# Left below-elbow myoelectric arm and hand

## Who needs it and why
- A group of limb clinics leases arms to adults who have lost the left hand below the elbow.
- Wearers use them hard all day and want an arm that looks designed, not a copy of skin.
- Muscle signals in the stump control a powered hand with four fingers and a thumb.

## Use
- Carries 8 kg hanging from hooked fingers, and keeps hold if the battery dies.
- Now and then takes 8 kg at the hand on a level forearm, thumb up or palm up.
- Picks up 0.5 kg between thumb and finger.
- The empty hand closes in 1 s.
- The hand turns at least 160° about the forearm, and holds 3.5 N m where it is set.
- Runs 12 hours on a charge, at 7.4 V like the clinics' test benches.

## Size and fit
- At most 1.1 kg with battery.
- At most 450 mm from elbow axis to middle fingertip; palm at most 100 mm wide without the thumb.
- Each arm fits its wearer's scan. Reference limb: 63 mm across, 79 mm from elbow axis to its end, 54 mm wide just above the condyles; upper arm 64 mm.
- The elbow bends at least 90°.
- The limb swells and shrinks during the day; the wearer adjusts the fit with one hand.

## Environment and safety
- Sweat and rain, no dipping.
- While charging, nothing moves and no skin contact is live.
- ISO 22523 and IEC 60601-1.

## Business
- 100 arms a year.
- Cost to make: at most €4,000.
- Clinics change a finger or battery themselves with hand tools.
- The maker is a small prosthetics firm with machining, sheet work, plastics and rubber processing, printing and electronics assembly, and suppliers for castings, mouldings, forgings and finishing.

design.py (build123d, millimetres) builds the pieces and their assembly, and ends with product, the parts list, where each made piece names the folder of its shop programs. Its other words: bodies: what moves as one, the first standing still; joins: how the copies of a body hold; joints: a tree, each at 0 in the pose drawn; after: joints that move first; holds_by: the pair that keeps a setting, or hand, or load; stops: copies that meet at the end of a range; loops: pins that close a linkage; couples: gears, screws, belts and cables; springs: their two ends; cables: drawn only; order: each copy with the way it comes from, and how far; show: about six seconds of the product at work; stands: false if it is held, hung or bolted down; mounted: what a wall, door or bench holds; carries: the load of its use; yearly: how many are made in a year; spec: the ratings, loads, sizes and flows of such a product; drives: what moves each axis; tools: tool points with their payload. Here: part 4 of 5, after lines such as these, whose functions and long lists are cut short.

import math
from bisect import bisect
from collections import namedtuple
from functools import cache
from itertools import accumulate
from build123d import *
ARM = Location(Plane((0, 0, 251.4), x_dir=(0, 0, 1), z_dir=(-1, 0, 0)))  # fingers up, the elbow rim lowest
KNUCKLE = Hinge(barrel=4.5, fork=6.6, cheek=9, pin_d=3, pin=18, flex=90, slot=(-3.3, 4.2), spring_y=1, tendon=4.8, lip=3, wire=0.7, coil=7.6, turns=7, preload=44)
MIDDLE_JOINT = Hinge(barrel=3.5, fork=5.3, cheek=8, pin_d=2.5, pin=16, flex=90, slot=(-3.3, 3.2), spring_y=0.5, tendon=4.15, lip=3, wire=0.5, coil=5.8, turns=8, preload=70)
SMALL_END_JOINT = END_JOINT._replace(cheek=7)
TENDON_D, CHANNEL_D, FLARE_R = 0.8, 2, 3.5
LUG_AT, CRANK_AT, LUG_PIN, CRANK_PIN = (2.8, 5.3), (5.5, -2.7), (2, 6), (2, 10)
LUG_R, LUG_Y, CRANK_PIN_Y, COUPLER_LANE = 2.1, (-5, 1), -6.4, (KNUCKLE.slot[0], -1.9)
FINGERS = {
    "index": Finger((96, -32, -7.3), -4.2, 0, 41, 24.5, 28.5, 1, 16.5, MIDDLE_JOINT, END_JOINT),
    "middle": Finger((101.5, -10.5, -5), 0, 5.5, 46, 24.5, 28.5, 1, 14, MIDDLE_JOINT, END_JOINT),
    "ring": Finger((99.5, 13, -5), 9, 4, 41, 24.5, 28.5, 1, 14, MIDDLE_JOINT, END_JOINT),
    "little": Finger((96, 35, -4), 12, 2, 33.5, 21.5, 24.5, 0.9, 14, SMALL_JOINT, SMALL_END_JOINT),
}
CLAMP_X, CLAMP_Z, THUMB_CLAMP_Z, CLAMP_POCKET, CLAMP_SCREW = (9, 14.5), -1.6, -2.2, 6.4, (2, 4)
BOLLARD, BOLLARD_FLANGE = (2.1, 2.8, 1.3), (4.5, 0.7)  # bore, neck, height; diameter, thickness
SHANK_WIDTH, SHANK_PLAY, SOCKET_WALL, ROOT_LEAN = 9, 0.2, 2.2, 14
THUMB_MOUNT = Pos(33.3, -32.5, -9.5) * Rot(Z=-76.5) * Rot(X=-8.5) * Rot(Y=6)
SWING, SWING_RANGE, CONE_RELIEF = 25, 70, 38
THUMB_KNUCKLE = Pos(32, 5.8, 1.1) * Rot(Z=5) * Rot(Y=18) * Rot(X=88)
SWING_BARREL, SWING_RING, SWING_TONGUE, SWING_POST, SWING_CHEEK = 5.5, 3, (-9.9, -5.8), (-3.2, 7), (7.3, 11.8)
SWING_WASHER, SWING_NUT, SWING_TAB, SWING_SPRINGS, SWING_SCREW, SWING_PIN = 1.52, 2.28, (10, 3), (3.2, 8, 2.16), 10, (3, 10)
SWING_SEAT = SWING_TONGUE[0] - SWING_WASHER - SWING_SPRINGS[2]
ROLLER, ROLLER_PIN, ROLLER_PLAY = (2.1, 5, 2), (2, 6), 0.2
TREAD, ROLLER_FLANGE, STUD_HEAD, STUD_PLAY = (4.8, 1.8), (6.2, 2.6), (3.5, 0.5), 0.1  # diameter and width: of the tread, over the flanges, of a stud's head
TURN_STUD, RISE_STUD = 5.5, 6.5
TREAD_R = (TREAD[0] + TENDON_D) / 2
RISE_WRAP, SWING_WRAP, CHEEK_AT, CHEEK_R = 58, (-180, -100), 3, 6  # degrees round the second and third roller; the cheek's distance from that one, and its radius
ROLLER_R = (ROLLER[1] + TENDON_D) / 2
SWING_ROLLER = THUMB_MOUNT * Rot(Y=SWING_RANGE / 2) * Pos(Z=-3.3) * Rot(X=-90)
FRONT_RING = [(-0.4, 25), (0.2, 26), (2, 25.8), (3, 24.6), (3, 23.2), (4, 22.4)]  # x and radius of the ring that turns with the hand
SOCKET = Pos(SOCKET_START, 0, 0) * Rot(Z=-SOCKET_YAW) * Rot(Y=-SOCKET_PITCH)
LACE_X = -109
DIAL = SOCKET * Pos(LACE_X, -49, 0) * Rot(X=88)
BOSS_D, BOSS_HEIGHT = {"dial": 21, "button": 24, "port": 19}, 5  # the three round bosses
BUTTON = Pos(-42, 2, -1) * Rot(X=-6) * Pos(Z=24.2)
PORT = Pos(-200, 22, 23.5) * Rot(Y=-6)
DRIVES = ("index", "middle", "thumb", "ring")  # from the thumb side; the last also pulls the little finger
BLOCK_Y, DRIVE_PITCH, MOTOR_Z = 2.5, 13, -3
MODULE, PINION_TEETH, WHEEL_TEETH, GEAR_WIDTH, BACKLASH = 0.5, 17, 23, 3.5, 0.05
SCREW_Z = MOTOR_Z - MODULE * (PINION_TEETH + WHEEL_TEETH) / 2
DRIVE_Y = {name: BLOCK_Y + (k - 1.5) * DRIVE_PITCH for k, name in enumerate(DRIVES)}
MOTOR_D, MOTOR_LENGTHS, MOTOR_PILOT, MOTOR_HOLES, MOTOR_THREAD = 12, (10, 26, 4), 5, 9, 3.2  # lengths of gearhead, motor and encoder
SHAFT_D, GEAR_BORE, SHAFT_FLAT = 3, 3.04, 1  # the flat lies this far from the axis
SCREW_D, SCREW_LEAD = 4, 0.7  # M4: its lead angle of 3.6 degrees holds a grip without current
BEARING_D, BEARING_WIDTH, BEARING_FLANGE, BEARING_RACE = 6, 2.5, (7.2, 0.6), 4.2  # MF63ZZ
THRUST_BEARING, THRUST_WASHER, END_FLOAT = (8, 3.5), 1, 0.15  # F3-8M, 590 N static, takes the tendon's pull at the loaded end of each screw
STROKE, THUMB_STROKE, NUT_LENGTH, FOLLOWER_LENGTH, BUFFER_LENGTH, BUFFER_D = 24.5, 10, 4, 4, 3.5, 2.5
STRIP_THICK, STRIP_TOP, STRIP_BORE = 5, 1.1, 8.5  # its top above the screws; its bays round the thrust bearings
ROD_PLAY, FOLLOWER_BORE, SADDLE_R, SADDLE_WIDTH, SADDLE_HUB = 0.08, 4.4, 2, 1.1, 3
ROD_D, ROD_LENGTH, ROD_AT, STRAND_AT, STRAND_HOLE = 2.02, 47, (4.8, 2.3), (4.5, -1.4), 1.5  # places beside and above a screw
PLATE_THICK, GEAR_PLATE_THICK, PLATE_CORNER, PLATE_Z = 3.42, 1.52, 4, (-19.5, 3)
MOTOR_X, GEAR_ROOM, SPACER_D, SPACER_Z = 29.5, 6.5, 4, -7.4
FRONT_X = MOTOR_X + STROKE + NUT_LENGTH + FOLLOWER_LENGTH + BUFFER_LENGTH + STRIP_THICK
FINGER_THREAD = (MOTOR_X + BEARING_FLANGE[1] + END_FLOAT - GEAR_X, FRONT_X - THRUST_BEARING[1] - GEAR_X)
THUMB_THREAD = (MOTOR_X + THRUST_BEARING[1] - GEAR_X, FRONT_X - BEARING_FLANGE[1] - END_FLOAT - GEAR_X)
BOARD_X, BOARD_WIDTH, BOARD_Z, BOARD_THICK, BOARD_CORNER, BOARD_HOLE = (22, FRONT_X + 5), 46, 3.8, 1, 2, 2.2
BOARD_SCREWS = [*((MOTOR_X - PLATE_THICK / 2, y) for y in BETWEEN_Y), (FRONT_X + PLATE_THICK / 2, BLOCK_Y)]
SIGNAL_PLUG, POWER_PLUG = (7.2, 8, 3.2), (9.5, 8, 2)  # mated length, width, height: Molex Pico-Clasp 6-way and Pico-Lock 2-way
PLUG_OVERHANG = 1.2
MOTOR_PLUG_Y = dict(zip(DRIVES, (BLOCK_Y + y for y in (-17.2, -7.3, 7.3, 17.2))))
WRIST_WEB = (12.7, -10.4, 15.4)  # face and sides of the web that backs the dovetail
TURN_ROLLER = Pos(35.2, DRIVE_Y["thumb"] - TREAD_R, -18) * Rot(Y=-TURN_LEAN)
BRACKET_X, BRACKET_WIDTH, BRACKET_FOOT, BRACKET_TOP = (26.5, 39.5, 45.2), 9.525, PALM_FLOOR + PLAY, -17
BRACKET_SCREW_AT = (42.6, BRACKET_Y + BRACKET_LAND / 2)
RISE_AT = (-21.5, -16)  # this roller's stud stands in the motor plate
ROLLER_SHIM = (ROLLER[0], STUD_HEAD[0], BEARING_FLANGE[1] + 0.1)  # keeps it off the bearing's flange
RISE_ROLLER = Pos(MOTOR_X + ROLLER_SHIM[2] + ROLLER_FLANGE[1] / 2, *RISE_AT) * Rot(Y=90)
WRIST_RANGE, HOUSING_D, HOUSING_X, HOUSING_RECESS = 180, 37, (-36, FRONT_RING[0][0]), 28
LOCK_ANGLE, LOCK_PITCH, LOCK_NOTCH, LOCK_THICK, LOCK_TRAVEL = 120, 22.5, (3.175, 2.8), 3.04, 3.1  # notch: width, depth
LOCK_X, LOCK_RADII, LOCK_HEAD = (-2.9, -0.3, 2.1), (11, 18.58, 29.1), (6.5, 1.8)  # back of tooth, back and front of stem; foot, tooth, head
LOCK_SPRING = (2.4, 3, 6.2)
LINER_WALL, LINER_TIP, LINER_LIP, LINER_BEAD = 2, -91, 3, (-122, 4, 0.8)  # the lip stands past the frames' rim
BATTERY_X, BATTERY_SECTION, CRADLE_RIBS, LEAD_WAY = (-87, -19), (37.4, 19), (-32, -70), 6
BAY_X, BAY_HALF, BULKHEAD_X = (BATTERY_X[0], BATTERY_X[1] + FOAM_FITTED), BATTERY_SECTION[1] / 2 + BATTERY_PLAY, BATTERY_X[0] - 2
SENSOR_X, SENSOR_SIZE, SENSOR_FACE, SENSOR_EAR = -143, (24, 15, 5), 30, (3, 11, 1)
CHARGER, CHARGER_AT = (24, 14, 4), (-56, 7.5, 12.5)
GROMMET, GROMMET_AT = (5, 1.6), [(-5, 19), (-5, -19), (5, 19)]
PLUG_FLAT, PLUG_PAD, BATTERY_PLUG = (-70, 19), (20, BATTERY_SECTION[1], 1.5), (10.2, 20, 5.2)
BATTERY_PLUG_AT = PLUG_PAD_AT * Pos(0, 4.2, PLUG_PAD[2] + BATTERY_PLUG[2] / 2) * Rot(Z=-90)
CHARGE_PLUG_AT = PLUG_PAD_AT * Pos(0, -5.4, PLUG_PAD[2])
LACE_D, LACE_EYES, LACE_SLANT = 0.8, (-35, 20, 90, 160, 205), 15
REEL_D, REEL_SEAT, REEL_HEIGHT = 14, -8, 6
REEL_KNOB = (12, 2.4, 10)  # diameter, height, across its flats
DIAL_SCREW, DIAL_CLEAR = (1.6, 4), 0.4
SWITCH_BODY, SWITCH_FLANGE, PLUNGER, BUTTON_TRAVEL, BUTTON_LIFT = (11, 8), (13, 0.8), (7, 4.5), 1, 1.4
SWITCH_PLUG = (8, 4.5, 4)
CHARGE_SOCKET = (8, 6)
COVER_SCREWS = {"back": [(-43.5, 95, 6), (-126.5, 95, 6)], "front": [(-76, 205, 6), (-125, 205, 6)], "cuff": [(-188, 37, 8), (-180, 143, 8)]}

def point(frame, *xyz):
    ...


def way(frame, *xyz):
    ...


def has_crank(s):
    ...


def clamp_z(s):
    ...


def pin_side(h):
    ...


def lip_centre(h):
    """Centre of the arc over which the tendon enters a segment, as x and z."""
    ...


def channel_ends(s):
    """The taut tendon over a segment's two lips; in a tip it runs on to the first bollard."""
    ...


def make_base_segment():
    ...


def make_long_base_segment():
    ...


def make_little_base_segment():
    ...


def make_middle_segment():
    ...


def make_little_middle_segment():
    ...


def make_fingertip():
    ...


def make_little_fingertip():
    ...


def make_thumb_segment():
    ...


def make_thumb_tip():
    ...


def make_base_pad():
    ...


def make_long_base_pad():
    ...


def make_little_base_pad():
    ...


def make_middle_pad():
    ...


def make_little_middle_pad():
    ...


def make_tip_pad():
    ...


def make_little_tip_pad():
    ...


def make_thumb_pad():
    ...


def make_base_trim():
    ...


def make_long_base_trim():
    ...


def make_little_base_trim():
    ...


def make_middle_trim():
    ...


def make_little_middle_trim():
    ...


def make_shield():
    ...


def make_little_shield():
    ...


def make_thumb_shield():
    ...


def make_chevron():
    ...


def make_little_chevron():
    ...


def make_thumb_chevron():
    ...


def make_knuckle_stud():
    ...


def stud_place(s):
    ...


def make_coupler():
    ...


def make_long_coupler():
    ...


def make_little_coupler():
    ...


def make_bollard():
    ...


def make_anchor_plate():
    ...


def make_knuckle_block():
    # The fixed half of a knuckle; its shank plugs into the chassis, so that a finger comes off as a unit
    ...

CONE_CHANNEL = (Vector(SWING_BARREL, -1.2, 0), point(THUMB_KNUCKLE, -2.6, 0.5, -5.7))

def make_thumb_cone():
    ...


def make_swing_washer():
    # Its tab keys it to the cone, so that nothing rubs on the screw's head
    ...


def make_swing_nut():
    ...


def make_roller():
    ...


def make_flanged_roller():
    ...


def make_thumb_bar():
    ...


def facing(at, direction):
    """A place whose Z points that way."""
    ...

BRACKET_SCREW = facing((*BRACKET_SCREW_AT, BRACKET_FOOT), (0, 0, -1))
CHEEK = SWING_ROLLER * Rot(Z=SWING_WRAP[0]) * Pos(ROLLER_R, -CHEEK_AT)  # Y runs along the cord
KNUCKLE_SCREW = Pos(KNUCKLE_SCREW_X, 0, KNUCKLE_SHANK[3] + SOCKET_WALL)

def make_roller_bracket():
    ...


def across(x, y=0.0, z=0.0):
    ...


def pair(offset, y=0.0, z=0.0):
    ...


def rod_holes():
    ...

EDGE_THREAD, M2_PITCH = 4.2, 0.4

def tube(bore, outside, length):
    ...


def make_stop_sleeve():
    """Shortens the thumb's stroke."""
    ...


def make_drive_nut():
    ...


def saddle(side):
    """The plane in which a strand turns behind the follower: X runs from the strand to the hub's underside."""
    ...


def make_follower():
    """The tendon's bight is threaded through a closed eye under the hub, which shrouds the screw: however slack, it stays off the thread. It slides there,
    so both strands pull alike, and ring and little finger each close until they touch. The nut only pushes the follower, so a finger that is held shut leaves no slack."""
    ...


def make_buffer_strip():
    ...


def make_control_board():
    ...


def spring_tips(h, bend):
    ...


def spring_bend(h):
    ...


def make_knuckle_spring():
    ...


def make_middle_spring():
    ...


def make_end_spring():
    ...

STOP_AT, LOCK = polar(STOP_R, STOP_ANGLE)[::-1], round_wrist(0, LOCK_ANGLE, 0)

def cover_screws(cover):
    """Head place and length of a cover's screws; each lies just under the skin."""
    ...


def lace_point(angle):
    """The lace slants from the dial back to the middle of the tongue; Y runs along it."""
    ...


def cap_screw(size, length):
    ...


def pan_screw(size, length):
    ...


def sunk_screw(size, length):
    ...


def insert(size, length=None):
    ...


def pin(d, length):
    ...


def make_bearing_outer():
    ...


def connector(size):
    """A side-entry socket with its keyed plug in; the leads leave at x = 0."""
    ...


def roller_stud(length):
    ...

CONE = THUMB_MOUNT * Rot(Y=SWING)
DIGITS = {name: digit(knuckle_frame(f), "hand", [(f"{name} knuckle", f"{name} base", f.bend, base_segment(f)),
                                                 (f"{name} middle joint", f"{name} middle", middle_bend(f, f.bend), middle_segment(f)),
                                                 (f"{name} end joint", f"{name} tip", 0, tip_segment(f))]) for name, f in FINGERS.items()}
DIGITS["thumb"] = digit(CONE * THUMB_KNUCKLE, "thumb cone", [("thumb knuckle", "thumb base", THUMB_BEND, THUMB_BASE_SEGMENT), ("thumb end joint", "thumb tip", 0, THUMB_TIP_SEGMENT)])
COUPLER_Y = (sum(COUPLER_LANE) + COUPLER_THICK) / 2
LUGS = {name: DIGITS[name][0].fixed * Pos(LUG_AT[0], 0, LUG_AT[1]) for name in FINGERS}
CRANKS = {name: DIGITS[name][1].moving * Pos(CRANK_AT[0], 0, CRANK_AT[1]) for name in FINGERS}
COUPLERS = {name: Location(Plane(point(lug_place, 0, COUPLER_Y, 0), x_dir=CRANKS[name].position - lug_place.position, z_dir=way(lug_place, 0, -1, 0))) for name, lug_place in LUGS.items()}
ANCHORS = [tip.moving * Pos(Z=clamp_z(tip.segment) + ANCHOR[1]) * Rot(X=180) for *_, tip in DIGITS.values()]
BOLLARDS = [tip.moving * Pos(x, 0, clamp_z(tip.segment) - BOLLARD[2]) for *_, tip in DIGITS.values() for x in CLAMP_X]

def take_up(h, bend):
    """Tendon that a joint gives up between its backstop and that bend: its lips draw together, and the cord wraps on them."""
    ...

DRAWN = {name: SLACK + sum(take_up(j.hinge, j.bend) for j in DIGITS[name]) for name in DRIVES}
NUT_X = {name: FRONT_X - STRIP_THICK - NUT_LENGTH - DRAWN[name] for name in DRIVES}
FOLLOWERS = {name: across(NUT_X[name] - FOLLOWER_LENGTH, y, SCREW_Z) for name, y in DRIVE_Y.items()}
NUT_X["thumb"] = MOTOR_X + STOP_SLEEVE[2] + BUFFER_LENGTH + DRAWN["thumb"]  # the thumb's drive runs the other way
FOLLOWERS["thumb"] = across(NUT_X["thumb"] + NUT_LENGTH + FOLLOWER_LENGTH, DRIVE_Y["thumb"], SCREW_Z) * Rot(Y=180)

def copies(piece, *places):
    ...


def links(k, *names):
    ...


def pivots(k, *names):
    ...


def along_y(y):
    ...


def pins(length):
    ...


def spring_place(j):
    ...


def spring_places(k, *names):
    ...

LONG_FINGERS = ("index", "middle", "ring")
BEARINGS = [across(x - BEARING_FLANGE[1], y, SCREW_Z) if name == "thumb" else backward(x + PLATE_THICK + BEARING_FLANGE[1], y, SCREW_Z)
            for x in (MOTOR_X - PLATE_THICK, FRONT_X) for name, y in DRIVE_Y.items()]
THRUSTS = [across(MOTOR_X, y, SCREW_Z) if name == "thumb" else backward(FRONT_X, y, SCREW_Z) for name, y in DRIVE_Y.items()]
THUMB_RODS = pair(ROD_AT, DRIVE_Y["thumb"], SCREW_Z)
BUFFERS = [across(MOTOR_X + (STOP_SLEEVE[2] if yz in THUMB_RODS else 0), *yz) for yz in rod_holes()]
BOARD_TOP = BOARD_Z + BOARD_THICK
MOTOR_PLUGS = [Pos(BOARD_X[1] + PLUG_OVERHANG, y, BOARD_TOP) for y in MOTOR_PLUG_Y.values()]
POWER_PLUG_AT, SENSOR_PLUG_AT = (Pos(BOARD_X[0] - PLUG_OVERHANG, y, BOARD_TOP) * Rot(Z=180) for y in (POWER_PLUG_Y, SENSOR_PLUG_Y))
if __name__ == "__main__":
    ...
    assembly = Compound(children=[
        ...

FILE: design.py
        *copies(tube(SHAFT_D + 0.2, THRUST_BEARING[0], THRUST_WASHER), *THRUSTS),  # Thrust bearing seat
        *copies(tube(SHAFT_D, THRUST_BEARING[0] - 0.2, THRUST_BEARING[1] - THRUST_WASHER), *(place * Pos(Z=THRUST_WASHER) for place in THRUSTS)),  # Thrust bearing race
        *copies(make_bearing_outer(), *BEARINGS),  # Bearing outer ring
        *copies(tube(SHAFT_D, BEARING_RACE, BEARING_WIDTH), *BEARINGS),  # Bearing inner ring
        *copies(pin(ROD_D, ROD_LENGTH), *(across((MOTOR_X + FRONT_X - ROD_LENGTH) / 2, *yz) for yz in rod_holes())),  # Guide rod
        *copies(tube(ROD_D, BUFFER_D, BUFFER_LENGTH), *BUFFERS),  # Buffer spring
        ARM * across(FRONT_X - STRIP_THICK) * make_buffer_strip(),  # Buffer strip-1
        *copies(make_stop_sleeve(), *(across(MOTOR_X, *yz) for yz in THUMB_RODS)),  # Stop sleeve
        *copies(make_drive_nut(), *(across(NUT_X[name], y, SCREW_Z) for name, y in DRIVE_Y.items())),  # Drive nut
        *copies(make_follower(), *FOLLOWERS.values()),  # Follower
        ARM * Pos(Z=BOARD_Z) * make_control_board(),  # Control board-1
        *copies(pan_screw(2, 4), *(Pos(*xy, BOARD_TOP) for xy in BOARD_SCREWS)),  # Board screw
        *copies(connector(SIGNAL_PLUG), *MOTOR_PLUGS, SENSOR_PLUG_AT),  # Signal connector
        ARM * POWER_PLUG_AT * connector(POWER_PLUG),  # Power connector-1

        *copies(make_knuckle_block(), *pivots(0, *FINGERS)),  # Knuckle block
        *copies(insert(2), *(place * KNUCKLE_SCREW * Pos(Z=-SOCKET_WALL) for place in pivots(0, *FINGERS))),  # Knuckle insert
        *copies(sunk_screw(2, 6), *(place * KNUCKLE_SCREW for place in pivots(0, *FINGERS))),  # Knuckle screw
        *copies(make_base_segment(), *links(0, "index", "ring")),  # Base segment
        *copies(make_base_pad(), *links(0, "index", "ring")),  # Base pad
        *copies(make_base_trim(), *links(0, "index", "ring")),  # Base trim
        *copies(make_long_base_segment(), *links(0, "middle")),  # Long base segment
        *copies(make_long_base_pad(), *links(0, "middle")),  # Long base pad
        *copies(make_long_base_trim(), *links(0, "middle")),  # Long base trim
        *copies(make_little_base_segment(), *links(0, "little")),  # Little base segment
        *copies(make_little_base_pad(), *links(0, "little")),  # Little base pad
        *copies(make_little_base_trim(), *links(0, "little")),  # Little base trim
        *copies(make_middle_segment(), *links(1, *LONG_FINGERS)),  # Middle segment
        *copies(make_middle_pad(), *links(1, *LONG_FINGERS)),  # Middle pad
        *copies(make_middle_trim(), *links(1, *LONG_FINGERS)),  # Middle trim
        *copies(make_shield(), *links(1, *LONG_FINGERS)),  # Shield
        *copies(make_little_middle_segment(), *links(1, "little")),  # Little middle segment
        *copies(make_little_middle_pad(), *links(1, "little")),  # Little middle pad
        *copies(make_little_middle_trim(), *links(1, "little")),  # Little middle trim
        *copies(make_little_shield(), *links(1, "little")),  # Little shield
        *copies(make_fingertip(), *links(2, *LONG_FINGERS)),  # Fingertip
        *copies(make_tip_pad(), *links(2, *LONG_FINGERS)),  # Tip pad
        *copies(make_chevron(), *links(2, *LONG_FINGERS)),  # Chevron
        *copies(make_little_fingertip(), *links(2, "little")),  # Little fingertip
        *copies(make_little_tip_pad(), *links(2, "little")),  # Little tip pad
        *copies(make_little_chevron(), *links(2, "little")),  # Little chevron
        *copies(make_knuckle_stud(), *(joints[0].moving * stud_place(joints[0].segment) for joints in DIGITS.values())),  # Knuckle stud
        *copies(make_coupler(), COUPLERS["index"], COUPLERS["ring"]),  # Coupler
        ARM * COUPLERS["middle"] * make_long_coupler(),  # Long coupler-1
        ARM * COUPLERS["little"] * make_little_coupler(),  # Little coupler-1
        *copies(pin(*LUG_PIN), *(place * along_y(LUG_Y[0]) for place in LUGS.values())),  # Lug pin
        *copies(pin(*CRANK_PIN), *(place * along_y(CRANK_PIN_Y) for place in CRANKS.values())),  # Crank pin

        ARM * CONE * make_thumb_cone(),  # Thumb cone-1
        ARM * CONE * THUMB_KNUCKLE * make_thumb_bar(),  # Thumb bar-1
        ARM * SWING_ROLLER * Pos(Z=-ROLLER[2] / 2) * make_roller(),  # Roller-1
        ARM * SWING_ROLLER * Pos(Z=-ROLLER_PIN[1] / 2) * pin(*ROLLER_PIN),  # Roller pin-1
        *copies(make_flanged_roller(), *(place * Pos(Z=-ROLLER_FLANGE[1] / 2) for place in (TURN_ROLLER, RISE_ROLLER))),  # Flanged roller
        ARM * make_roller_bracket(),  # Roller bracket-1
        ARM * BRACKET_SCREW * sunk_screw(2, 5),  # Bracket screw-1
        ARM * TURN_ROLLER * Pos(Z=ROLLER_FLANGE[1] / 2 + STUD_PLAY) * roller_stud(TURN_STUD),  # Bracket stud-1
        ARM * RISE_ROLLER * Pos(Z=ROLLER_FLANGE[1] / 2 + STUD_PLAY) * roller_stud(RISE_STUD),  # Roller stud-1
        ARM * across(MOTOR_X, *RISE_AT) * tube(*ROLLER_SHIM),  # Roller shim-1
        ARM * CONE * Pos(Y=SWING_TONGUE[0]) * Rot(X=90) * make_swing_washer(),  # Swing washer-1
        ARM * CONE * along_y(SWING_TONGUE[1]) * make_swing_nut(),  # Swing nut-1
        ARM * CONE * along_y(SWING_SEAT) * tube(*SWING_SPRINGS),  # Disc spring stack-1
        ARM * CONE * facing((0, SWING_SEAT, 0), (0, -1, 0)) * cap_screw(3, SWING_SCREW),  # Swing screw-1
        ARM * CONE * along_y(SWING_CHEEK[1] - SWING_PIN[1]) * pin(*SWING_PIN),  # Swing pin-1
        *copies(make_thumb_segment(), *links(0, "thumb")),  # Thumb segment
        *copies(make_thumb_shield(), *links(0, "thumb")),  # Thumb shield
        *copies(make_thumb_tip(), *links(1, "thumb")),  # Thumb tip
        *copies(make_thumb_pad(), *links(1, "thumb")),  # Thumb pad
        *copies(make_thumb_chevron(), *links(1, "thumb")),  # Thumb chevron

        *copies(pin(KNUCKLE.pin_d, KNUCKLE.pin), *pins(KNUCKLE.pin)),  # Knuckle pin
        *copies(pin(MIDDLE_JOINT.pin_d, MIDDLE_JOINT.pin), *pins(MIDDLE_JOINT.pin)),  # Joint pin
        *copies(pin(SMALL_END_JOINT.pin_d, SMALL_END_JOINT.pin), *pins(SMALL_END_JOINT.pin)),  # Short joint pin
        *copies(make_knuckle_spring(), *spring_places(0, *FINGERS)),  # Knuckle spring
        *copies(make_middle_spring(), *spring_places(1, *FINGERS), *spring_places(0, "thumb")),  # Middle spring
        *copies(make_end_spring(), *spring_places(-1, *DIGITS)),  # End spring
        *copies(make_anchor_plate(), *ANCHORS),  # Anchor plate
        *copies(make_bollard(), *BOLLARDS),  # Bollard
        *copies(pan_screw(*CLAMP_SCREW), *(place * Rot(X=180) for place in BOLLARDS)),  # Tendon screw
    ])


# ---------------------------------------------------------------- the product

HAND = Location()
X, Y, Z = Vector(1, 0, 0), Vector(0, 1, 0), Vector(0, 0, 1)
GUNMETAL, GOLD = "#4a4d54 paint", "#b9a677 paint"


def at(frame, *xyz):
    return list(point(ARM * frame, *xyz))


def along(frame, *xyz):
    return list(way(ARM * frame, *xyz))


def numbered(name, count, first=1):
    return [f"{name}-{k}" for k in range(first, first + count)]


def made(material, finish, *names, **more):
    return {name: {"folder": name.lower().replace(" ", "_"), "material": material, "finish": finish, **more} for name in names}


def bought(what, *names, **more):
    return {name: {"bought": what, **more} for name in names}


def thread(d, pitch, start, end, male=False):
    return {"male": male, "d": d, "pitch": pitch, "from": list(start), "to": list(end)}


# Copies of each digit, from the root outward: segment, what is bonded to it, pin, spring
KITS = {
    "index": [("Base segment-1", ["Base pad-1", "Base trim-1", "Knuckle stud-1"], "Knuckle pin-1", "Knuckle spring-1"),
              ("Middle segment-1", ["Middle pad-1", "Middle trim-1", "Shield-1"], "Joint pin-1", "Middle spring-1"),
              ("Fingertip-1", ["Tip pad-1", "Chevron-1"], "Short joint pin-1", "End spring-1")],
    "middle": [("Long base segment-1", ["Long base pad-1", "Long base trim-1", "Knuckle stud-2"], "Knuckle pin-2", "Knuckle spring-2"),
               ("Middle segment-2", ["Middle pad-2", "Middle trim-2", "Shield-2"], "Joint pin-2", "Middle spring-2"),
               ("Fingertip-2", ["Tip pad-2", "Chevron-2"], "Short joint pin-2", "End spring-2")],
    "ring": [("Base segment-2", ["Base pad-2", "Base trim-2", "Knuckle stud-3"], "Knuckle pin-3", "Knuckle spring-3"),
             ("Middle segment-3", ["Middle pad-3", "Middle trim-3", "Shield-3"], "Joint pin-3", "Middle spring-3"),
             ("Fingertip-3", ["Tip pad-3", "Chevron-3"], "Short joint pin-3", "End spring-3")],
    "little": [("Little base segment-1", ["Little base pad-1", "Little base trim-1", "Knuckle stud-4"], "Knuckle pin-4", "Knuckle spring-4"),
               ("Little middle segment-1", ["Little middle pad-1", "Little middle trim-1", "Little shield-1"], "Short joint pin-4", "Middle spring-4"),
               ("Little fingertip-1", ["Little tip pad-1", "Little chevron-1"], "Short joint pin-5", "End spring-4")],
    "thumb": [("Thumb segment-1", ["Thumb shield-1", "Knuckle stud-5"], "Short joint pin-6", "Middle spring-5"),
              ("Thumb tip-1", ["Thumb pad-1", "Thumb chevron-1"], "Short joint pin-7", "End spring-5")],
}
ROOTS = dict(zip(DIGITS, [*numbered("Knuckle block", 4), "Thumb cone-1"]))
TENDON_SCREWS = {name: numbered("Tendon screw", 2, 2 * k + 1) for k, name in enumerate(DIGITS)}
TIP_BOLLARDS = {name: numbered("Bollard", 2, 2 * k + 1) for k, name in enumerate(DIGITS)}
TIP_ANCHORS = dict(zip(DIGITS, numbered("Anchor plate", len(DIGITS))))
COUPLER_KITS = {name: (copy, f"Lug pin-{k}", f"Crank pin-{k}") for k, (name, copy) in enumerate(zip(FINGERS, ("Coupler-1", "Long coupler-1", "Coupler-2", "Little coupler-1")), 1)}
TIP_PADS = {name: kits[-1][1][0] for name, kits in KITS.items()}
LINKS = [(j, *kit) for name in DIGITS for j, kit in zip(DIGITS[name], KITS[name])]

INSERT_BOSSES = {"Cover insert": 2 * ["Outer frame-1"] + 2 * ["Inner frame-1"] + 2 * ["Outer frame-1"], "Dovetail insert": 2 * ["Wrist connector-1"], "Rotor insert": 3 * ["Wrist connector-1"],
                 "Shell insert": 3 * ["Back shell-1"], "Knuckle insert": numbered("Knuckle block", 4), "Tie insert": 4 * ["Outer frame-1"]}
NUMBER = {name: k + 1 for k, name in enumerate(DRIVES)}
LEAD_SCREWS = dict(zip(DRIVES, ("Lead screw-1", "Lead screw-2", "Thumb lead screw-1", "Lead screw-3")))

# A motor runs only while its digit moves: the screw holds the grip.
MOTOR_RPM, MOTOR_NMM_PER_AMP, PEAK_AMPS, RATED_AMPS, GEARHEAD = 16400, 4.25, 1.6, 0.83, 5.3
EFFICIENCY = 0.9 * 0.95 * 0.33  # gearhead, spur pair, greased screw
MM_PER_TURN = SCREW_LEAD * PINION_TEETH / WHEEL_TEETH / GEARHEAD
PULL_PEAK, PULL_RATED = (math.tau * MOTOR_NMM_PER_AMP * amps * EFFICIENCY / MM_PER_TURN for amps in (PEAK_AMPS, RATED_AMPS))
NUT_SPEED = MOTOR_RPM / 60 * MM_PER_TURN
CORD_FRICTION, CORD_WRAP = 0.08, {"index": 130, "middle": 80, "ring": 90, "thumb": 85}  # degrees through which a tendon slides on its way to the knuckle
ROLLER_LOSS, RETURN_PULL = 0.06, 4  # share that each roller takes; newtons that the joints' springs take


def joint_range(j):
    return [-j.bend, j.hinge.flex - j.bend]


def nut_travel(name):
    """Millimetres that a nut runs for each degree of its knuckle, on average; the thumb's runs toward the fingers."""
    left = sum(take_up(j.hinge, j.hinge.flex) - take_up(j.hinge, j.bend) for j in DIGITS[name][:-1])
    opens, closes = joint_range(DIGITS[name][0])
    return min(left / closes, -DRAWN[name] / opens) * (1 if name == "thumb" else -1)


def nut_range(name):
    return [-DRAWN[name], THUMB_STROKE - DRAWN[name]] if name == "thumb" else [DRAWN[name] - STROKE, DRAWN[name]]


def drive_joints(name):
    axis, screw_at = along(HAND, X), at(HAND, NUT_X[name], DRIVE_Y[name], SCREW_Z)
    return [{"name": f"{name} motor", "type": "hinge", "on": "hand", "moves": f"{name} motor shaft", "at": at(HAND, MOTOR_X, DRIVE_Y[name], MOTOR_Z), "axis": axis},
            {"name": f"{name} screw", "type": "hinge", "on": "hand", "moves": f"{name} lead screw", "at": screw_at, "axis": axis},
            {"name": f"{name} nut", "type": "slide", "on": "hand", "moves": f"{name} drive nut", "at": screw_at, "axis": axis, "range": nut_range(name)},
            {"name": f"{name} follower", "type": "slide", "on": "hand", "moves": f"{name} tendon follower", "at": screw_at, "axis": axis, "range": nut_range(name)}]


def drive_couples(name):
    k, root = NUMBER[name], DIGITS[name][0]
    # The motor turns the screw, the nut pushes the follower, and this draws the tendon; the chain is listed from the knuckle back
    return [{"follows": f"{name} nut", "drive": root.name, "ratio": nut_travel(name), "cable": True},
            {"follows": f"{name} follower", "drive": f"{name} nut", "ratio": 1, "cable": True},  # the tendon keeps it against the nut
            {"follows": f"{name} screw", "drive": f"{name} nut", "ratio": -360 / SCREW_LEAD, "between": [LEAD_SCREWS[name], f"Drive nut-{k}"]},
            {"follows": f"{name} motor", "drive": f"{name} screw", "ratio": -WHEEL_TEETH / PINION_TEETH, "between": [f"Pinion-{k}", f"Gear wheel-{k}"]}]


def drive(name):
    root = DIGITS[name][0]
    arm = math.degrees(abs(nut_travel(name))) / 1000
    left = math.exp(-CORD_FRICTION * math.radians(CORD_WRAP[name])) * {"ring": 1 / 2, "thumb": (1 - ROLLER_LOSS) ** 3}.get(name, 1)  # the little finger takes half
    rated, peak = (round((pull * left - RETURN_PULL) * arm, 2) for pull in (PULL_RATED, PULL_PEAK))
    return {"joint": root.name, "by": [f"Gearmotor-{NUMBER[name]}", f"Gearmotor shaft-{NUMBER[name]}"], "rated": rated, "peak": peak, "speed": round(NUT_SPEED / abs(nut_travel(name)))}


def via(body_name, frame, spot, direction):
    return [body_name, at(frame, spot), along(frame, direction)]


def strand(pulled_by, side):
    """From the follower's groove to the bollards in a tip; on the last drive, side 1 goes to the little finger."""
    name = "little" if (pulled_by, side) == ("ring", 1) else pulled_by
    aside = side * TENDON_D / 2 * (pulled_by != "ring")
    groove, bend, follower = FOLLOWERS[pulled_by] * saddle(side), SADDLE_R + TENDON_D / 2, f"{pulled_by} tendon follower"
    through = [via(follower, groove, (bend, 0, FOLLOWER_LENGTH - bend), -X), via(follower, groove, (0, 0, FOLLOWER_LENGTH), Z),
               via(f"{pulled_by} drive nut", groove, (0, 0, FOLLOWER_LENGTH + NUT_LENGTH), Z)]
    if name == "thumb":
        wraps = (TURN_ROLLER, TREAD_R, 1, (90, 180)), (RISE_ROLLER, TREAD_R, -1, (0, -RISE_WRAP)), (CHEEK, 0, 1, (0,)), (SWING_ROLLER, ROLLER_R, 1, SWING_WRAP)
        through += [via("hand", place * Rot(Z=angle), (radius, 0, aside), Y * sense) for place, radius, sense, angles in wraps for angle in angles]
        enter, leave = CONE_CHANNEL
        through += [via("thumb cone", CONE, spot + Y * aside, run) for spot, run in ((X * (SWING_BARREL - 1), X), (enter + (leave - enter) / 4, leave - enter), (leave, leave - enter))]
    else:
        through += [via("hand", HAND, (FRONT_X + PLATE_THICK + 1.5, DRIVE_Y[pulled_by] + side * STRAND_AT[0], SCREW_Z + STRAND_AT[1]), X),
                    via("hand", DIGITS[name][0].fixed, (-lip_centre(KNUCKLE)[0], aside, -KNUCKLE.tendon), X)]
    for j in DIGITS[name]:
        enter, leave = channel_ends(j.segment)
        through += [via(j.moves, j.moving, spot + Y * aside, X + (leave - enter).normalized() * bool(j.segment.nose)) for spot in ((enter, leave) if j.segment.nose else (enter,))]
    (first, second), r, z = CLAMP_X, (BOLLARD[1] + TENDON_D) / 2, clamp_z(j.segment) - (BOLLARD[2] - BOLLARD_FLANGE[1]) / 2
    # a single strand lies in a figure of eight under both bollards; of two strands each has its own
    own = first if side < 0 else second
    turns = ((first, r, X), (second, -r, X), (second + r, 0, Y), (second, r, -X), (first, -r, -X)) if pulled_by == "ring" else ((own, r, X), (own + r, 0, -Y), (own, -r, -X), (own - r, 0, Y))
    return through + [via(j.moves, j.moving, (x, y, z), run) for x, y, run in turns]


def tendon(name):
    """One cord, doubled round the follower's hub."""
    hub = via(f"{name} tendon follower", FOLLOWERS[name], (0, -SADDLE_HUB - TENDON_D / 2, FOLLOWER_LENGTH - SADDLE_R - TENDON_D / 2), X)
    back = [[body_name, spot, [-part for part in run]] for body_name, spot, run in reversed(strand(name, -1))]
    return {"d": TENDON_D, "finish": "black braided UHMWPE cord", "through": [*back, hub, *strand(name, 1)]}


def motor_lead(name):
    y, plug_y, plug_x, plug_z = DRIVE_Y[name], MOTOR_PLUG_Y[name], BOARD_X[1] + PLUG_OVERHANG, BOARD_TOP + SIGNAL_PLUG[2] / 2
    return {"d": 1, "finish": "grey plastic", "through": [
        via("hand", HAND, (MOTOR_X + sum(MOTOR_LENGTHS), y, MOTOR_Z), X), via("hand", HAND, (plug_x, y, MOTOR_Z), X),
        via("hand", HAND, (plug_x + (plug_z - MOTOR_Z) / 2, (y + plug_y) / 2, (plug_z + MOTOR_Z) / 2), Z), via("hand", HAND, (plug_x, plug_y, plug_z), -X)]}


def through_wrist(y, z, plug, size, pole):
    """A lead's way along the wrist's axis, where 35 free millimetres take the twist, to its plug."""
    return [via("forearm", HAND, (HOUSING_X[0] + 4, y, z), X), via("hand", HAND, (FRONT_RING[-1][0], y, z), X),
            via("hand", HAND, (WRIST_WEB[0], 2.5 * y, z + 3), (1, 0.3 * y, 0.5)), via("hand", plug, (0, pole, size[2] / 2), -X)]


def sensor_lead(side):
    """side 1: over the extensors, -1: under the flexors. It runs in the gap between the frames, through the bulkhead, then along the battery."""
    start = SENSOR_X + SENSOR_SIZE[0] / 2
    return {"d": 1.5, "finish": "grey plastic", "through": [
        via("forearm", SOCKET, (start, -0.9, side * 34.1), X), via("forearm", SOCKET, (LINER_BEAD[0] + 2, -0.9, side * 34.4), X),
        via("forearm", SOCKET, (LACE_X, -0.9, side * 32.5), (1, 0, -0.35 * side)), *through_bulkhead(*GROMMET_AT[side < 0]),
        via("forearm", SOCKET, (CRADLE_RIBS[1], -3, side * 14), (1, 0, -0.2 * side)), via("forearm", SOCKET, (CRADLE_RIBS[0], -2, side * 12), X),
        via("forearm", SOCKET, (BAY_X[1] + 6, -2, side * 7), (1, 0, -0.5 * side)), *through_wrist(1, side, SENSOR_PLUG_AT, SIGNAL_PLUG, 1.5 * side)]}


def through_bulkhead(y, z):
    """In from the gap between the frames, round the liner's end, and through a grommet."""
    return [via("forearm", SOCKET, (LINER_TIP - 8, y / 4, 1.4 * z), (20, y, -z)), *(via("forearm", SOCKET, (x, y, z), X) for x in (BULKHEAD_X - 0.8, BATTERY_X[0]))]


def switch_pole(pole):
    return via("forearm", BUTTON, (2 * pole, 0, -SWITCH_BODY[1] - SWITCH_PLUG[2]), Z * -pole)


def plug_pole(end, pole):
    return via("forearm", SOCKET * BATTERY_PLUG_AT, (2.5 * pole, end * BATTERY_PLUG[1] / 2, 0), Y)


def battery_lead(pole, finish):
    start = via("forearm", SOCKET * BATTERY_PLUG_AT, (2.5 * pole, -BATTERY_PLUG[1] / 2 - 5, -BATTERY_PLUG[2] / 2 - PLUG_PAD[2]), Y + Z)
    return {"d": 1.4, "finish": finish, "through": [start, plug_pole(-1, pole)]}


def from_battery(pole):
    """A lead's way from the plug round the pack's underside; unplugged, it lifts out of the hatch."""
    steps = (((-52 + 2 * pole, 19.5, -6), (1, -0.6, -0.5)), ((-45 + 2 * pole, 12, -10.8), (0.5, -1, -0.2)), ((CRADLE_RIBS[0], 3 + pole, -11.3), X), ((BAY_X[1] + 3, 3 + pole, -10), (1, 0, 0.3)))
    return [plug_pole(1, pole), *(via("forearm", SOCKET, *step) for step in steps)]


def charge_port_lead(aside, finish):
    length, _, height = SIGNAL_PLUG
    steps = (((-length - 6, -aside, -PLUG_PAD[2]), X + Z), ((-length, -aside, height / 2), X))
    return {"d": 1, "finish": finish, "through": [via("forearm", SOCKET * CHARGE_PLUG_AT, *step) for step in steps]}


def charger_lead(aside, finish):
    front = CHARGER_AT[0] + CHARGER[0] / 2
    steps = (((front, 5 + aside, CHARGER_AT[2] + CHARGER[2] / 2), X), ((front + 5 - aside, 11, 11.5), (0, 1, -0.6)), ((front - 2, 18.5, 6 + aside), (-1, 0.4, -0.3)))
    return {"d": 1, "finish": finish, "through": [*(via("forearm", SOCKET, *step) for step in steps), via("forearm", SOCKET * CHARGE_PLUG_AT, (0, -aside, SIGNAL_PLUG[2] / 2), -X)]}


def put(names, frame=HAND, direction=None, travel=25):
    names = [names] if isinstance(names, str) else list(names)
    return {"put": names} if direction is None else {"put": names, "from": along(frame, direction), "travel": travel}


def each(name, places, first=1, travel=12):
    """Screws or inserts, each along its own axis."""
    return [put(f"{name}-{k}", place, Z, travel) for k, place in enumerate(places, first)]


def digit_steps(name):
    steps = [put(ROOTS[name])]
    link, lug_pin, crank_pin = COUPLER_KITS.get(name, 3 * [None])
    if name == "thumb":
        steps += [put("Thumb bar-1", CONE * THUMB_KNUCKLE, Z)]
    else:
        steps += [put(ROOTS[name].replace("block", "insert"), LUGS[name], Z), put(link, LUGS[name], X), put(lug_pin, LUGS[name], -Y)]
    for j, (copy, bonded, joint_pin, spring) in zip(DIGITS[name], KITS[name]):
        over_coupler = {"put": [copy], "path": [list(4 * way(ARM * j.moving, X)), list(55 * way(ARM * COUPLERS[name], X))]} if j.hinge == KNUCKLE else None
        steps += [put(spring, j.fixed, X), over_coupler or put(copy, j.moving, X), put(joint_pin, j.moving, Y * pin_side(j.hinge))]
        steps += [put(crank_pin, j.moving, -Y)] if has_crank(j.segment) else []
        steps += [] if j.segment.nose else [put(TIP_ANCHORS[name], j.moving, -Z)]
        steps += [put(trim, j.moving, -Z if "pad" in trim else Z) for trim in bonded if trim != TIP_PADS[name]]
    return {"group": name, "steps": steps}


def bearing_steps(first):
    return [put([f"Bearing outer ring-{k}", f"Bearing inner ring-{k}"], BEARINGS[k - 1], -Z) for k in range(first, first + len(DRIVES))]


def spindle_steps(name):
    k, pulled = NUMBER[name], -X if name == "thumb" else X
    return [{"group": f"{name} spindle", "steps": [put(LEAD_SCREWS[name]), put(f"Drive nut-{k}", HAND, X, 40), put(f"Follower-{k}", HAND, -pulled, 50),
                                                   put([f"Thrust bearing race-{k}", f"Thrust bearing seat-{k}"], HAND, pulled)]},
            put(f"@{name} spindle", HAND, X, 60), put([f"Gearmotor-{k}", f"Gearmotor shaft-{k}"], HAND, X, 60)]


SKIN_SCREWS = [place for cover in COVER_SCREWS for place, _ in cover_screws(cover)]
CROSS_PULL = {"back": 33, "front": 247}  # angles round the forearm at which the covers come off
GEARMOTOR = "coreless brushed DC gear motor 12 x 26, 7.4 V 0.83 A, 1.8 ohm, planetary gearbox 5.3:1, with incremental encoder"

product = {
    "name": "Bionic below-elbow arm, left",
    "yearly": 100,
    "pieces": {
        **made("PA12", GUNMETAL, "Base segment", "Long base segment", "Little base segment", "Middle segment", "Little middle segment", "Fingertip", "Little fingertip",
               "Thumb cone", "Thumb segment", "Thumb tip", "Back shell", "Palm shell", "Wrist connector", "Collar", "Back cover", "Front cover", "Elbow cuff",
               "Dial cap", "Button cap", "Port cap"),
        **made("PA12", "black plastic", "Chassis", "Knuckle block", "Follower", "Outer frame", "Inner frame"),
        **made("PA12", GOLD, "Base trim", "Long base trim", "Little base trim", "Middle trim", "Little middle trim", "Shield", "Little shield", "Thumb shield",
               "Chevron", "Little chevron", "Thumb chevron"),
        **made("resin", GOLD, "Knuckle stud", "Knuckle bar", "Thumb bar", "Forearm plate"),
        **made("rubber NBR", "#4a4d54 rubber", "Base pad", "Long base pad", "Little base pad", "Middle pad", "Little middle pad", "Tip pad", "Little tip pad", "Thumb pad", "Palm pad"),
        **made("resin", "black rubber", "Liner"),  # an elastic, skin-safe grade of 70 Shore A
        **made("foam", "black foam", "Sensor foam", "Battery foam", "Plug pad", "Hatch gasket", "Frame gasket"),  # closed-cell, self-adhesive
        **made("stainless spring steel 301", "stainless steel", "Knuckle spring", "Middle spring", "End spring", flexible=True),
        **made("stainless spring steel 301", "stainless steel", "Coupler", "Long coupler", "Little coupler"),
        **made("aluminium 6061-T6", "aluminium", "Motor plate", "Front plate", "Gear plate", "Wrist housing"),
        **made("brass C360", "brass", "Pinion", "Gear wheel", "Spacer", "Pillar", "Stop sleeve", "Roller", "Flanged roller", "Bollard"),
        **made("aluminium 7075-T6", "aluminium", "Roller bracket", threads=[thread(2, M2_PITCH, (*BRACKET_SCREW_AT, PLATE_Z[0]), (*BRACKET_SCREW_AT, BRACKET_TOP))]),
        **made("rubber", "black rubber", "Buffer strip"),
        **made("brass C360", "brass", "Drive nut", threads=[thread(SCREW_D, SCREW_LEAD, (0, 0, 0), (0, 0, NUT_LENGTH))]),
        **made("stainless steel 304", "stainless steel", "Lead screw", threads=[thread(SCREW_D, SCREW_LEAD, *((0, 0, z) for z in FINGER_THREAD), male=True)]),
        **made("stainless steel 304", "stainless steel", "Thumb lead screw", threads=[thread(SCREW_D, SCREW_LEAD, *((0, 0, z) for z in THUMB_THREAD), male=True)]),
        **made("stainless steel 304", "stainless steel", "Swing washer", "Swing nut", "Lock bolt", "Lock spring", "Anchor plate"),
        **made("acetal (POM)", "white plastic", "Wrist rotor"),
        **made("FR4", "green plastic", "Control board"),
        **bought(GEARMOTOR, "Gearmotor", material="steel", finish="steel", grams=24,
                 threads=[thread(1.6, 0.35, (*xy, 0), (*xy, MOTOR_THREAD)) for xy in pair((MOTOR_HOLES / 2, 0))]),
        **bought(GEARMOTOR, "Gearmotor shaft", material="steel", finish="steel", grams=1),
        **bought("flanged ball bearing MF63ZZ 3 x 6 x 2.5", "Bearing outer ring", material="steel", finish="steel", grams=0.25),
        **bought("flanged ball bearing MF63ZZ 3 x 6 x 2.5", "Bearing inner ring", material="steel", finish="steel", grams=0.1),
        **bought("thrust ball bearing F3-8M 3 x 8 x 3.5", "Thrust bearing seat", material="steel", finish="steel", grams=0.3),
        **bought("thrust ball bearing F3-8M 3 x 8 x 3.5", "Thrust bearing race", material="steel", finish="steel", grams=0.6),
        **bought("ground stainless guide rod 2 s6 x 47", "Guide rod", material="stainless steel", finish="stainless steel", grams=1.2),
        **bought("stainless buffer spring 0.25 x 2.5 x 3.5, end coil closed down to grip a 2 mm rod", "Buffer spring", material="stainless steel", finish="stainless steel", grams=0.03),
        # A hinge pin's knurl is shorter than the cheek that it is pressed into last; the rest of it is ground. The couplers run on hard pins, with PTFE grease
        **bought("stainless hinge pin 3 x 18, one end knurled over 2", "Knuckle pin", material="stainless steel", finish="blackened steel", grams=1),
        **bought("stainless hinge pin 2.5 x 16, one end knurled over 2", "Joint pin", material="stainless steel", finish="blackened steel", grams=0.62),
        **bought("stainless hinge pin 2.5 x 14, one end knurled over 1.5", "Short joint pin", material="stainless steel", finish="blackened steel", grams=0.54),
        **bought("stainless hinge pin 3 x 10, one end knurled over 2", "Swing pin", material="stainless steel", finish="stainless steel", grams=0.55),
        **bought("hardened hinge pin 2 x 10, 420 steel of 50 HRC, one end knurled over 1.5", "Crank pin", material="stainless steel 420", finish="blackened steel", grams=0.25),
        **bought("hardened hinge pin 2 x 6, 420 steel of 50 HRC, one end knurled over 1.5", "Lug pin", "Roller pin", material="stainless steel 420", finish="stainless steel", grams=0.15),
        **bought(f"hardened headed pin 2 x {RISE_STUD}, 420 steel of 50 HRC, its end knurled over 2", "Roller stud", material="stainless steel 420", finish="stainless steel", grams=0.2),
        **bought(f"hardened headed pin 2 x {TURN_STUD}, 420 steel of 50 HRC, its end knurled over 2", "Bracket stud", material="stainless steel 420", finish="stainless steel", grams=0.17),
        **bought("nylon spacer washer 2.1 x 3.5 x 0.7", "Roller shim", material="PA6", finish="white plastic", grams=0.01),
        **bought("nested wave spring washer 21.6 x 26.6, 4 free, 180 N at 2", "Wave spring", material="spring steel", finish="stainless steel", grams=1.5),
        **bought("sealed lithium-ion battery pack 2 x 18650, 7.4 V 2600 mAh 10 A, with protection, balancer, thermistor, fused charge port and output-off input", "Battery", finish="blue plastic", grams=98),
        **bought("potted 2-cell lithium-ion charger module, 12 V in, 8.4 V 1 A CC/CV, with thermistor input and supply-present output", "Charger", finish="green plastic", grams=2.5),
        **bought("EMG muscle sensor, active dry electrode, 3.3 V", "Muscle sensor", finish="grey plastic", grams=5),
        **bought("XT30 connector, keyed plug and socket, 15 A", "Battery plug", material="PA6", finish="yellow plastic", grams=2),
        **bought("ratchet lace reel 14 mm", "Lace reel", material="PC", finish="black plastic", grams=2),
        **bought("ratchet lace reel 14 mm", "Reel knob", material="PC", finish="black plastic", grams=2,
                 threads=[thread(DIAL_SCREW[0], 0.35, *((0, 0, REEL_HEIGHT + REEL_KNOB[1] - depth) for depth in (0, DIAL_SCREW[1])))]),
        **bought("latching push switch 11 mm, 12 V 8 A, with socket and keyed plug", "Power switch", finish="black plastic", grams=3),
        **bought("latching push switch 11 mm, 12 V 8 A, with socket and keyed plug", "Switch plunger", finish="black plastic", grams=0.5),
        **bought("magnetic charging connector 8 mm, 2 poles, 12 V 2 A, with blocking diode", "Charge socket", finish="blackened steel", grams=2),
        **bought("ISO2338 3x8", "Stop pin"),
        **bought("stainless disc springs 3.2 x 8 x 0.5, two nested pairs, 2.4 free, 600 N at 2.16", "Disc spring stack", material="spring steel", finish="blackened steel", grams=0.66),
        **bought("rubber grommet, slit, push-in, for an 8.5 mm hole", "Lead bush", material="rubber", finish="black rubber", grams=0.1),
        **bought("self-adhesive acoustic vent, waterproof membrane on a PET ring, 5 x 0.3", "Sound membrane", material="PET", finish="black plastic", grams=0.01),
        **bought("rubber membrane grommet, push-in, for a 5 mm hole and leads of 1 to 1.6 mm", "Grommet", material="rubber EPDM", finish="black rubber", grams=0.1),
        **bought("INSERT M2x3", "Cover insert", "Dovetail insert", "Shell insert", "Knuckle insert"),
        **bought("INSERT M3x4", "Rotor insert", "Tie insert"),
        # Machine screws go in with a threadlocker that is safe on plastics
        **bought("ISO10642 M2x6", "Cover screw", "Block screw", "Knuckle screw", finish="blackened steel"),
        **bought("ISO10642 M2x8", "Cuff screw", "Pillar screw", finish="blackened steel"),
        **bought("ISO10642 M2x5", "Bracket screw", finish="blackened steel"),
        **bought("ISO10642 M3x8", "Neck screw"),
        **bought("ISO4762 M3x8", "Tie screw"),
        **bought("ISO4762 M3x20", "Rotor screw"),
        **bought("ISO4762 M3x10", "Swing screw", finish="blackened steel"),
        **bought("ISO4762 M1.6x4", "Dial screw", finish="blackened steel"),
        **bought("ISO4762 M2x8", "Dovetail bolt"),
        **bought("ISO4762 M2x16", "Shell screw", finish="blackened steel"),
        **bought("ISO7045 M2x16", "Spacer screw"),
        **bought("ISO7045 M2x4", "Board screw", "Tendon screw"),
        **bought("ISO7045 M1.6x6", "Motor screw"),
        **bought("Molex Pico-Clasp connector, 6-way socket with keyed plug, 2 A", "Signal connector", "Charge plug", material="PA6", finish="white plastic", grams=0.2),
        **bought("Molex Pico-Lock 2.0 connector, 2-way socket with keyed plug, 6.5 A", "Power connector", material="PA6", finish="black plastic", grams=0.3),
    },
    "bodies": {
        "forearm": ["Outer frame-1"],
        "hand": ["Chassis-1", "Back shell-1", "Palm shell-1", "Palm pad-1", "Wrist connector-1", "Wrist rotor-1", "Motor plate-1", "Front plate-1", "Gear plate-1",
                 "Control board-1", "Power connector-1", "Sound membrane-1", "Buffer strip-1", "Roller-1", "Roller pin-1", "Roller stud-1", "Roller shim-1", "Roller bracket-1", "Bracket stud-1", "Bracket screw-1", "Lock spring-1",
                 *(copy for name, count in {"Rotor screw": 3, "Rotor insert": 3, "Dovetail insert": 2, "Dovetail bolt": 2, "Shell insert": 3, "Shell screw": 3, "Knuckle bar": 4,
                                            "Lead bush": 4, "Spacer": 2, "Spacer screw": 2, "Block screw": 4, "Gearmotor": 4, "Motor screw": 8, "Bearing outer ring": 8, "Guide rod": 8,
                                            "Buffer spring": 8, "Stop sleeve": 2, "Board screw": 3, "Signal connector": 5, "Knuckle block": 4, "Knuckle insert": 4,
                                            "Knuckle screw": 4, "Knuckle spring": 4, "Lug pin": 4, "Pillar": 2, "Pillar screw": 2, "Thrust bearing seat": 4,
                                            "Flanged roller": 2}.items() for copy in numbered(name, count))],
        "thumb cone": ["Thumb cone-1", "Thumb bar-1", "Swing washer-1", "Disc spring stack-1", "Swing screw-1", "Swing nut-1", "Swing pin-1", KITS["thumb"][0][3]],
        **{j.moves: [copy, *bonded, joint_pin, *([KITS[name][k + 1][3]] if j.segment.nose else [TIP_ANCHORS[name], *TENDON_SCREWS[name], *TIP_BOLLARDS[name]]),
                     *(COUPLER_KITS[name][2:] if has_crank(j.segment) else [])]
           for name in DIGITS for k, (j, (copy, bonded, joint_pin, _)) in enumerate(zip(DIGITS[name], KITS[name]))},
        **{f"{name} motor shaft": [f"Gearmotor shaft-{k}", f"Pinion-{k}"] for name, k in NUMBER.items()},
        **{f"{name} lead screw": [LEAD_SCREWS[name], f"Gear wheel-{k}", f"Bearing inner ring-{k}", f"Bearing inner ring-{k + 4}", f"Thrust bearing race-{k}"] for name, k in NUMBER.items()},
        **{f"{name} drive nut": [f"Drive nut-{k}"] for name, k in NUMBER.items()},
        **{f"{name} tendon follower": [f"Follower-{k}"] for name, k in NUMBER.items()},
        **{f"{name} coupler": [link] for name, (link, _, _) in COUPLER_KITS.items()},
        "lock bolt": ["Lock bolt-1"],
        "dial": ["Reel knob-1", "Dial cap-1", "Dial screw-1"],
        "button": ["Switch plunger-1", "Button cap-1"],
    },
    "joins": [
        *([trim, copy, "glue"] for _, copy, bonded, _, _ in LINKS for trim in bonded),
        *([anchor, KITS[name][-1][0], "glue"] for name, anchor in TIP_ANCHORS.items()),
        *([joint_pin, copy, "press"] for _, copy, _, joint_pin, _ in LINKS), ["Swing pin-1", "Thumb cone-1", "press"],
        *(join for name, (_, lug_pin, crank_pin) in COUPLER_KITS.items() for join in ([lug_pin, ROOTS[name], "press"], [crank_pin, KITS[name][1][0], "press"])),
        ["Roller pin-1", "Chassis-1", "press"], ["Bracket stud-1", "Roller bracket-1", "press"], ["Roller stud-1", "Motor plate-1", "press"],
        *([bar, "Back shell-1", "glue"] for bar in numbered("Knuckle bar", 4)),
        *([f"Pinion-{k}", f"Gearmotor shaft-{k}", "glue"] for k in NUMBER.values()),
        *([f"Gear wheel-{k}", LEAD_SCREWS[name], "glue"] for name, k in NUMBER.items()),
        *([f"Bearing outer ring-{k + more}", plate, "press"] for k in NUMBER.values() for more, plate in ((0, "Motor plate-1"), (4, "Front plate-1"))),
        *([ring, LEAD_SCREWS[name], "press"] for name, k in NUMBER.items()
          for ring in (f"Bearing inner ring-{k}", f"Bearing inner ring-{k + 4}", f"Thrust bearing race-{k}")),  # a line-to-line push fit
        *([guide, "Motor plate-1", "press"] for guide in numbered("Guide rod", 8)),
        *([buffer, guide, "press"] for buffer, guide in zip(numbered("Buffer spring", 8), numbered("Guide rod", 8))),  # only the end coil grips
        *([bush, "Front plate-1", "press"] for bush in numbered("Lead bush", 4)), ["Buffer strip-1", "Front plate-1", "glue"], ["Sound membrane-1", "Back shell-1", "glue"],
        *([socket, "Control board-1", "solder"] for socket in [*numbered("Signal connector", 5), "Power connector-1"]),
        ["Thumb bar-1", "Thumb cone-1", "glue"], ["Palm pad-1", "Palm shell-1", "glue"], ["Stop pin-1", "Wrist housing-1", "press"],
        ["Forearm plate-1", "Front cover-1", "glue"], ["Lace reel-1", "Inner frame-1", "glue"],
        ["Plug pad-1", "Battery-1", "glue"], ["Battery plug-1", "Plug pad-1", "glue"], ["Charge plug-1", "Plug pad-1", "glue"],  # the plugs by their socket halves
        ["Battery foam-1", "Battery-1", "glue"], ["Battery foam-2", "Back cover-1", "glue"], ["Hatch gasket-1", "Outer frame-1", "glue"], ["Frame gasket-1", "Outer frame-1", "glue"],
        ["Grommet-1", "Inner frame-1", "press"], ["Grommet-2", "Inner frame-1", "press"], ["Grommet-3", "Outer frame-1", "press"],
        ["Power switch-1", "Back cover-1", "glue"], ["Button cap-1", "Switch plunger-1", "glue"],
        ["Port cap-1", "Elbow cuff-1", "glue"], ["Charge socket-1", "Port cap-1", "glue"],
        *([heat_set, boss, "press"] for name, bosses in INSERT_BOSSES.items() for heat_set, boss in zip(numbered(name, len(bosses)), bosses)),  # melted in
        *([f"Sensor foam-{k}", f"Muscle sensor-{k}", "glue"] for k in (1, 2)), ["Charger-1", "Outer frame-1", "glue"],
    ],
    "joints": [
        {"name": "wrist", "type": "hinge", "on": "forearm", "moves": "hand", "at": at(HAND, HOUSING_X[1], 0, 0), "axis": along(HAND, X),
         "range": [-WRIST_RANGE / 2, WRIST_RANGE / 2], "after": {"wrist lock": LOCK_TRAVEL}, "holds_by": ["Lock bolt-1", "Wrist housing-1"]},
        {"name": "wrist lock", "type": "slide", "on": "hand", "moves": "lock bolt", "at": at(LOCK, 0, 0, LOCK_RADII[1]), "axis": along(LOCK, -Z), "range": [0, LOCK_TRAVEL]},
        {"name": "thumb swing", "type": "hinge", "on": "hand", "moves": "thumb cone", "at": at(CONE, 0, 0, 0), "axis": along(CONE, Y),
         "range": [-SWING, SWING_RANGE - SWING], "holds_by": ["Swing washer-1", "Chassis-1"]},
        # In an empty fist the little fingertip lands on the palm before all three joints reach their ends; the current limit stops the drive
        *({"name": j.name, "type": "hinge", "on": j.on, "moves": j.moves, "at": at(j.fixed, 0, 0, 0), "axis": along(j.fixed, Y), "range": joint_range(j)} for j, *_ in LINKS),
        *({"name": f"{name} lug", "type": "hinge", "on": "hand", "moves": f"{name} coupler", "at": at(place, 0, COUPLER_Y, 0), "axis": along(place, Y)} for name, place in LUGS.items()),
        *(joint for name in DRIVES for joint in drive_joints(name)),
        {"name": "fit dial", "type": "hinge", "on": "forearm", "moves": "dial", "at": at(DIAL, 0, 0, 0), "axis": along(DIAL, Z), "holds_by": ["Lace reel-1", "Reel knob-1"]},
        {"name": "power button", "type": "slide", "on": "forearm", "moves": "button", "at": at(BUTTON, 0, 0, 0), "axis": along(BUTTON, -Z), "range": [0, BUTTON_TRAVEL],
         "holds_by": ["Power switch-1", "Switch plunger-1"]},
    ],
    "loops": [{"between": [f"{name} coupler", f"{name} middle"], "at": at(place, 0, COUPLER_Y, 0), "axis": along(place, Y)} for name, place in CRANKS.items()],
    "stops": [*({"joint": "wrist", "at": side * WRIST_RANGE / 2, "between": ["Wrist connector-1", "Stop pin-1"]} for side in (-1, 1)),
              {"joint": "wrist lock", "at": 0, "between": ["Lock bolt-1", "Collar-1"]}, {"joint": "wrist lock", "at": LOCK_TRAVEL, "between": ["Lock bolt-1", "Wrist connector-1"]},
              *({"joint": DIGITS[name][-1].name, "at": 0, "between": [kits[-1][0], kits[-2][0]]} for name, kits in KITS.items())],
    # The rest of a nut's stroke curls the end joint, once the segments behind it are stopped. Ring and little finger share their cord freely
    "couples": [*(couple for name in DRIVES for couple in drive_couples(name)), {"follows": "little knuckle", "drive": "ring nut", "ratio": 1 / nut_travel("ring"), "cable": True}],
    "drives": [drive(name) for name in DRIVES],
    # Each driven tip lifts half of a held object of 0.5 kg by its motor.
    "tools": [*({"on": KITS[name][-1][0], "at": at(DIGITS[name][-1].moving, 0.75 * DIGITS[name][-1].segment.length, 0, 0), "payload_kg": 0.25} for name in DRIVES),
              {"on": "Palm shell-1", "at": at(HAND, 75, 0, -45), "payload_kg": 8}],

    "springs": [*({"copy": spring, **{end: [body_name, at(spring_place(j), tip)] for end, body_name, tip in zip(("from", "to"), (j.on, j.moves), spring_tips(j.hinge, spring_bend(j.hinge)))}}
                  for j, _, _, _, spring in LINKS),
                {"copy": "Lock spring-1", "from": ["hand", at(LOCK, 0, 0, LOCK_RADII[0] - LOCK_SPRING[2])], "to": ["lock bolt", at(LOCK, 0, 0, LOCK_RADII[0])]}],
    # Rails: VBAT 7.4 V, 10 A, from the pack through its plug, the power switch (which is the stop: it cuts all drives) and the board's fuse;
    #        3.3 V, 150 mA, from the board's regulator.
    # Motors and encoders: one H-bridge with a shunt and a resettable fuse of its own, and two counter inputs each, by a six-way flat lead to the board's front edge.
    # Muscle sensors: 3.3 V and one analogue input each, by two shielded leads through the wrist.
    # Charging: 12 V from the socket by a twin lead to the charger; a red and a black lead take 8.4 V 1 A to the pack's fused charge port; a grey twin lead reads its thermistor,
    #           and switches its output off while the supply is on, so that nothing moves and no electrode is live.
    # Against sweat the pack is sealed, the charger potted, the board lacquered and the plugs greased; the arm isn't made to be dipped in water
    "cables": [
        *map(tendon, DRIVES), *map(motor_lead, DRIVES), sensor_lead(1), sensor_lead(-1), battery_lead(-1, "red plastic"), battery_lead(1, "black plastic"),
        # both leads of the switch lie in a loop, so that its plug is pushed on while the cover is held 30 away
        {"d": 1.4, "finish": "red plastic", "through": [
            *from_battery(-1), *(via("forearm", HAND, *step) for step in (((-41, 9.5, 0), (0.4, 0, 1)), ((-32, 9, 5), (1, -0.5, 0)), ((-26, 0, 8), -Y), ((-34, -8, 7), -X), ((-44, -2, 4.5), Y))), switch_pole(-1)]},
        {"d": 1.4, "finish": "red plastic", "through": [
            switch_pole(1), *(via("forearm", HAND, *step) for step in (((-37.5, 9, 0), -Z), ((-38, 0, -9), -Y), ((-38, -8, -3), Z))), *through_wrist(-1, 1, POWER_PLUG_AT, POWER_PLUG, -1)]},
        {"d": 1.4, "finish": "black plastic", "through": [*from_battery(1), *through_wrist(-1, -1, POWER_PLUG_AT, POWER_PLUG, 1)]},
        {"d": 1, "finish": "black plastic", "through": [
            via("forearm", PORT, (0, 0, BOSS_HEIGHT - 0.6 - CHARGE_SOCKET[1]), -Z), via("forearm", PORT, (3.5, 3, -4.2), (1, 1, 0.1)), via("forearm", SOCKET, (SENSOR_X - 14, 9, 36.4), X),
            via("forearm", SOCKET, (SENSOR_X + 8, 9, 36.8), X), via("forearm", lace_point(0), (0, 2, 1.2), (1, -0.4, 0)),
            via("forearm", SOCKET, (LACE_X, 1, 35.4), (1, 0, -0.4)), *through_bulkhead(*GROMMET_AT[2]),
            via("forearm", SOCKET * Pos(CHARGER_AT), (-CHARGER[0] / 2, -3, CHARGER[2] / 2), X)]},
        *(lead(*core) for lead in (charger_lead, charge_port_lead) for core in ((-1.5, "red plastic"), (0, "black plastic"), (1.5, "grey plastic"))),
        {"d": LACE_D, "finish": "black cord", "through": [
            via("forearm", DIAL, (0, 3, REEL_SEAT), -Z), *(via("forearm", lace_point(angle), (0, 0, 0), Y) for angle in sorted({-70, 0, 55, 120, 180, 228, 250, *LACE_EYES})),
            via("forearm", DIAL, (0, -3, REEL_SEAT), Z)]},
    ],
    "order": [
        put("Chassis-1"), put("Roller-1", THUMB_MOUNT, X, 12), put("Roller pin-1", SWING_ROLLER, Z, 12),
        {"group": "bracket", "steps": [put("Roller bracket-1"), put("Flanged roller-1", TURN_ROLLER, Z), put("Bracket stud-1", TURN_ROLLER, Z)]},
        put("@bracket", HAND, Z, 40), put("Bracket screw-1", BRACKET_SCREW, Z),
        {"group": "connector", "steps": [put("Wrist connector-1"), put(numbered("Rotor insert", 3), HAND, -X), put(numbered("Dovetail insert", 2), HAND, X)]},
        put("@connector", HAND, -Z, 60), put(numbered("Dovetail bolt", 2), HAND, X, 10),
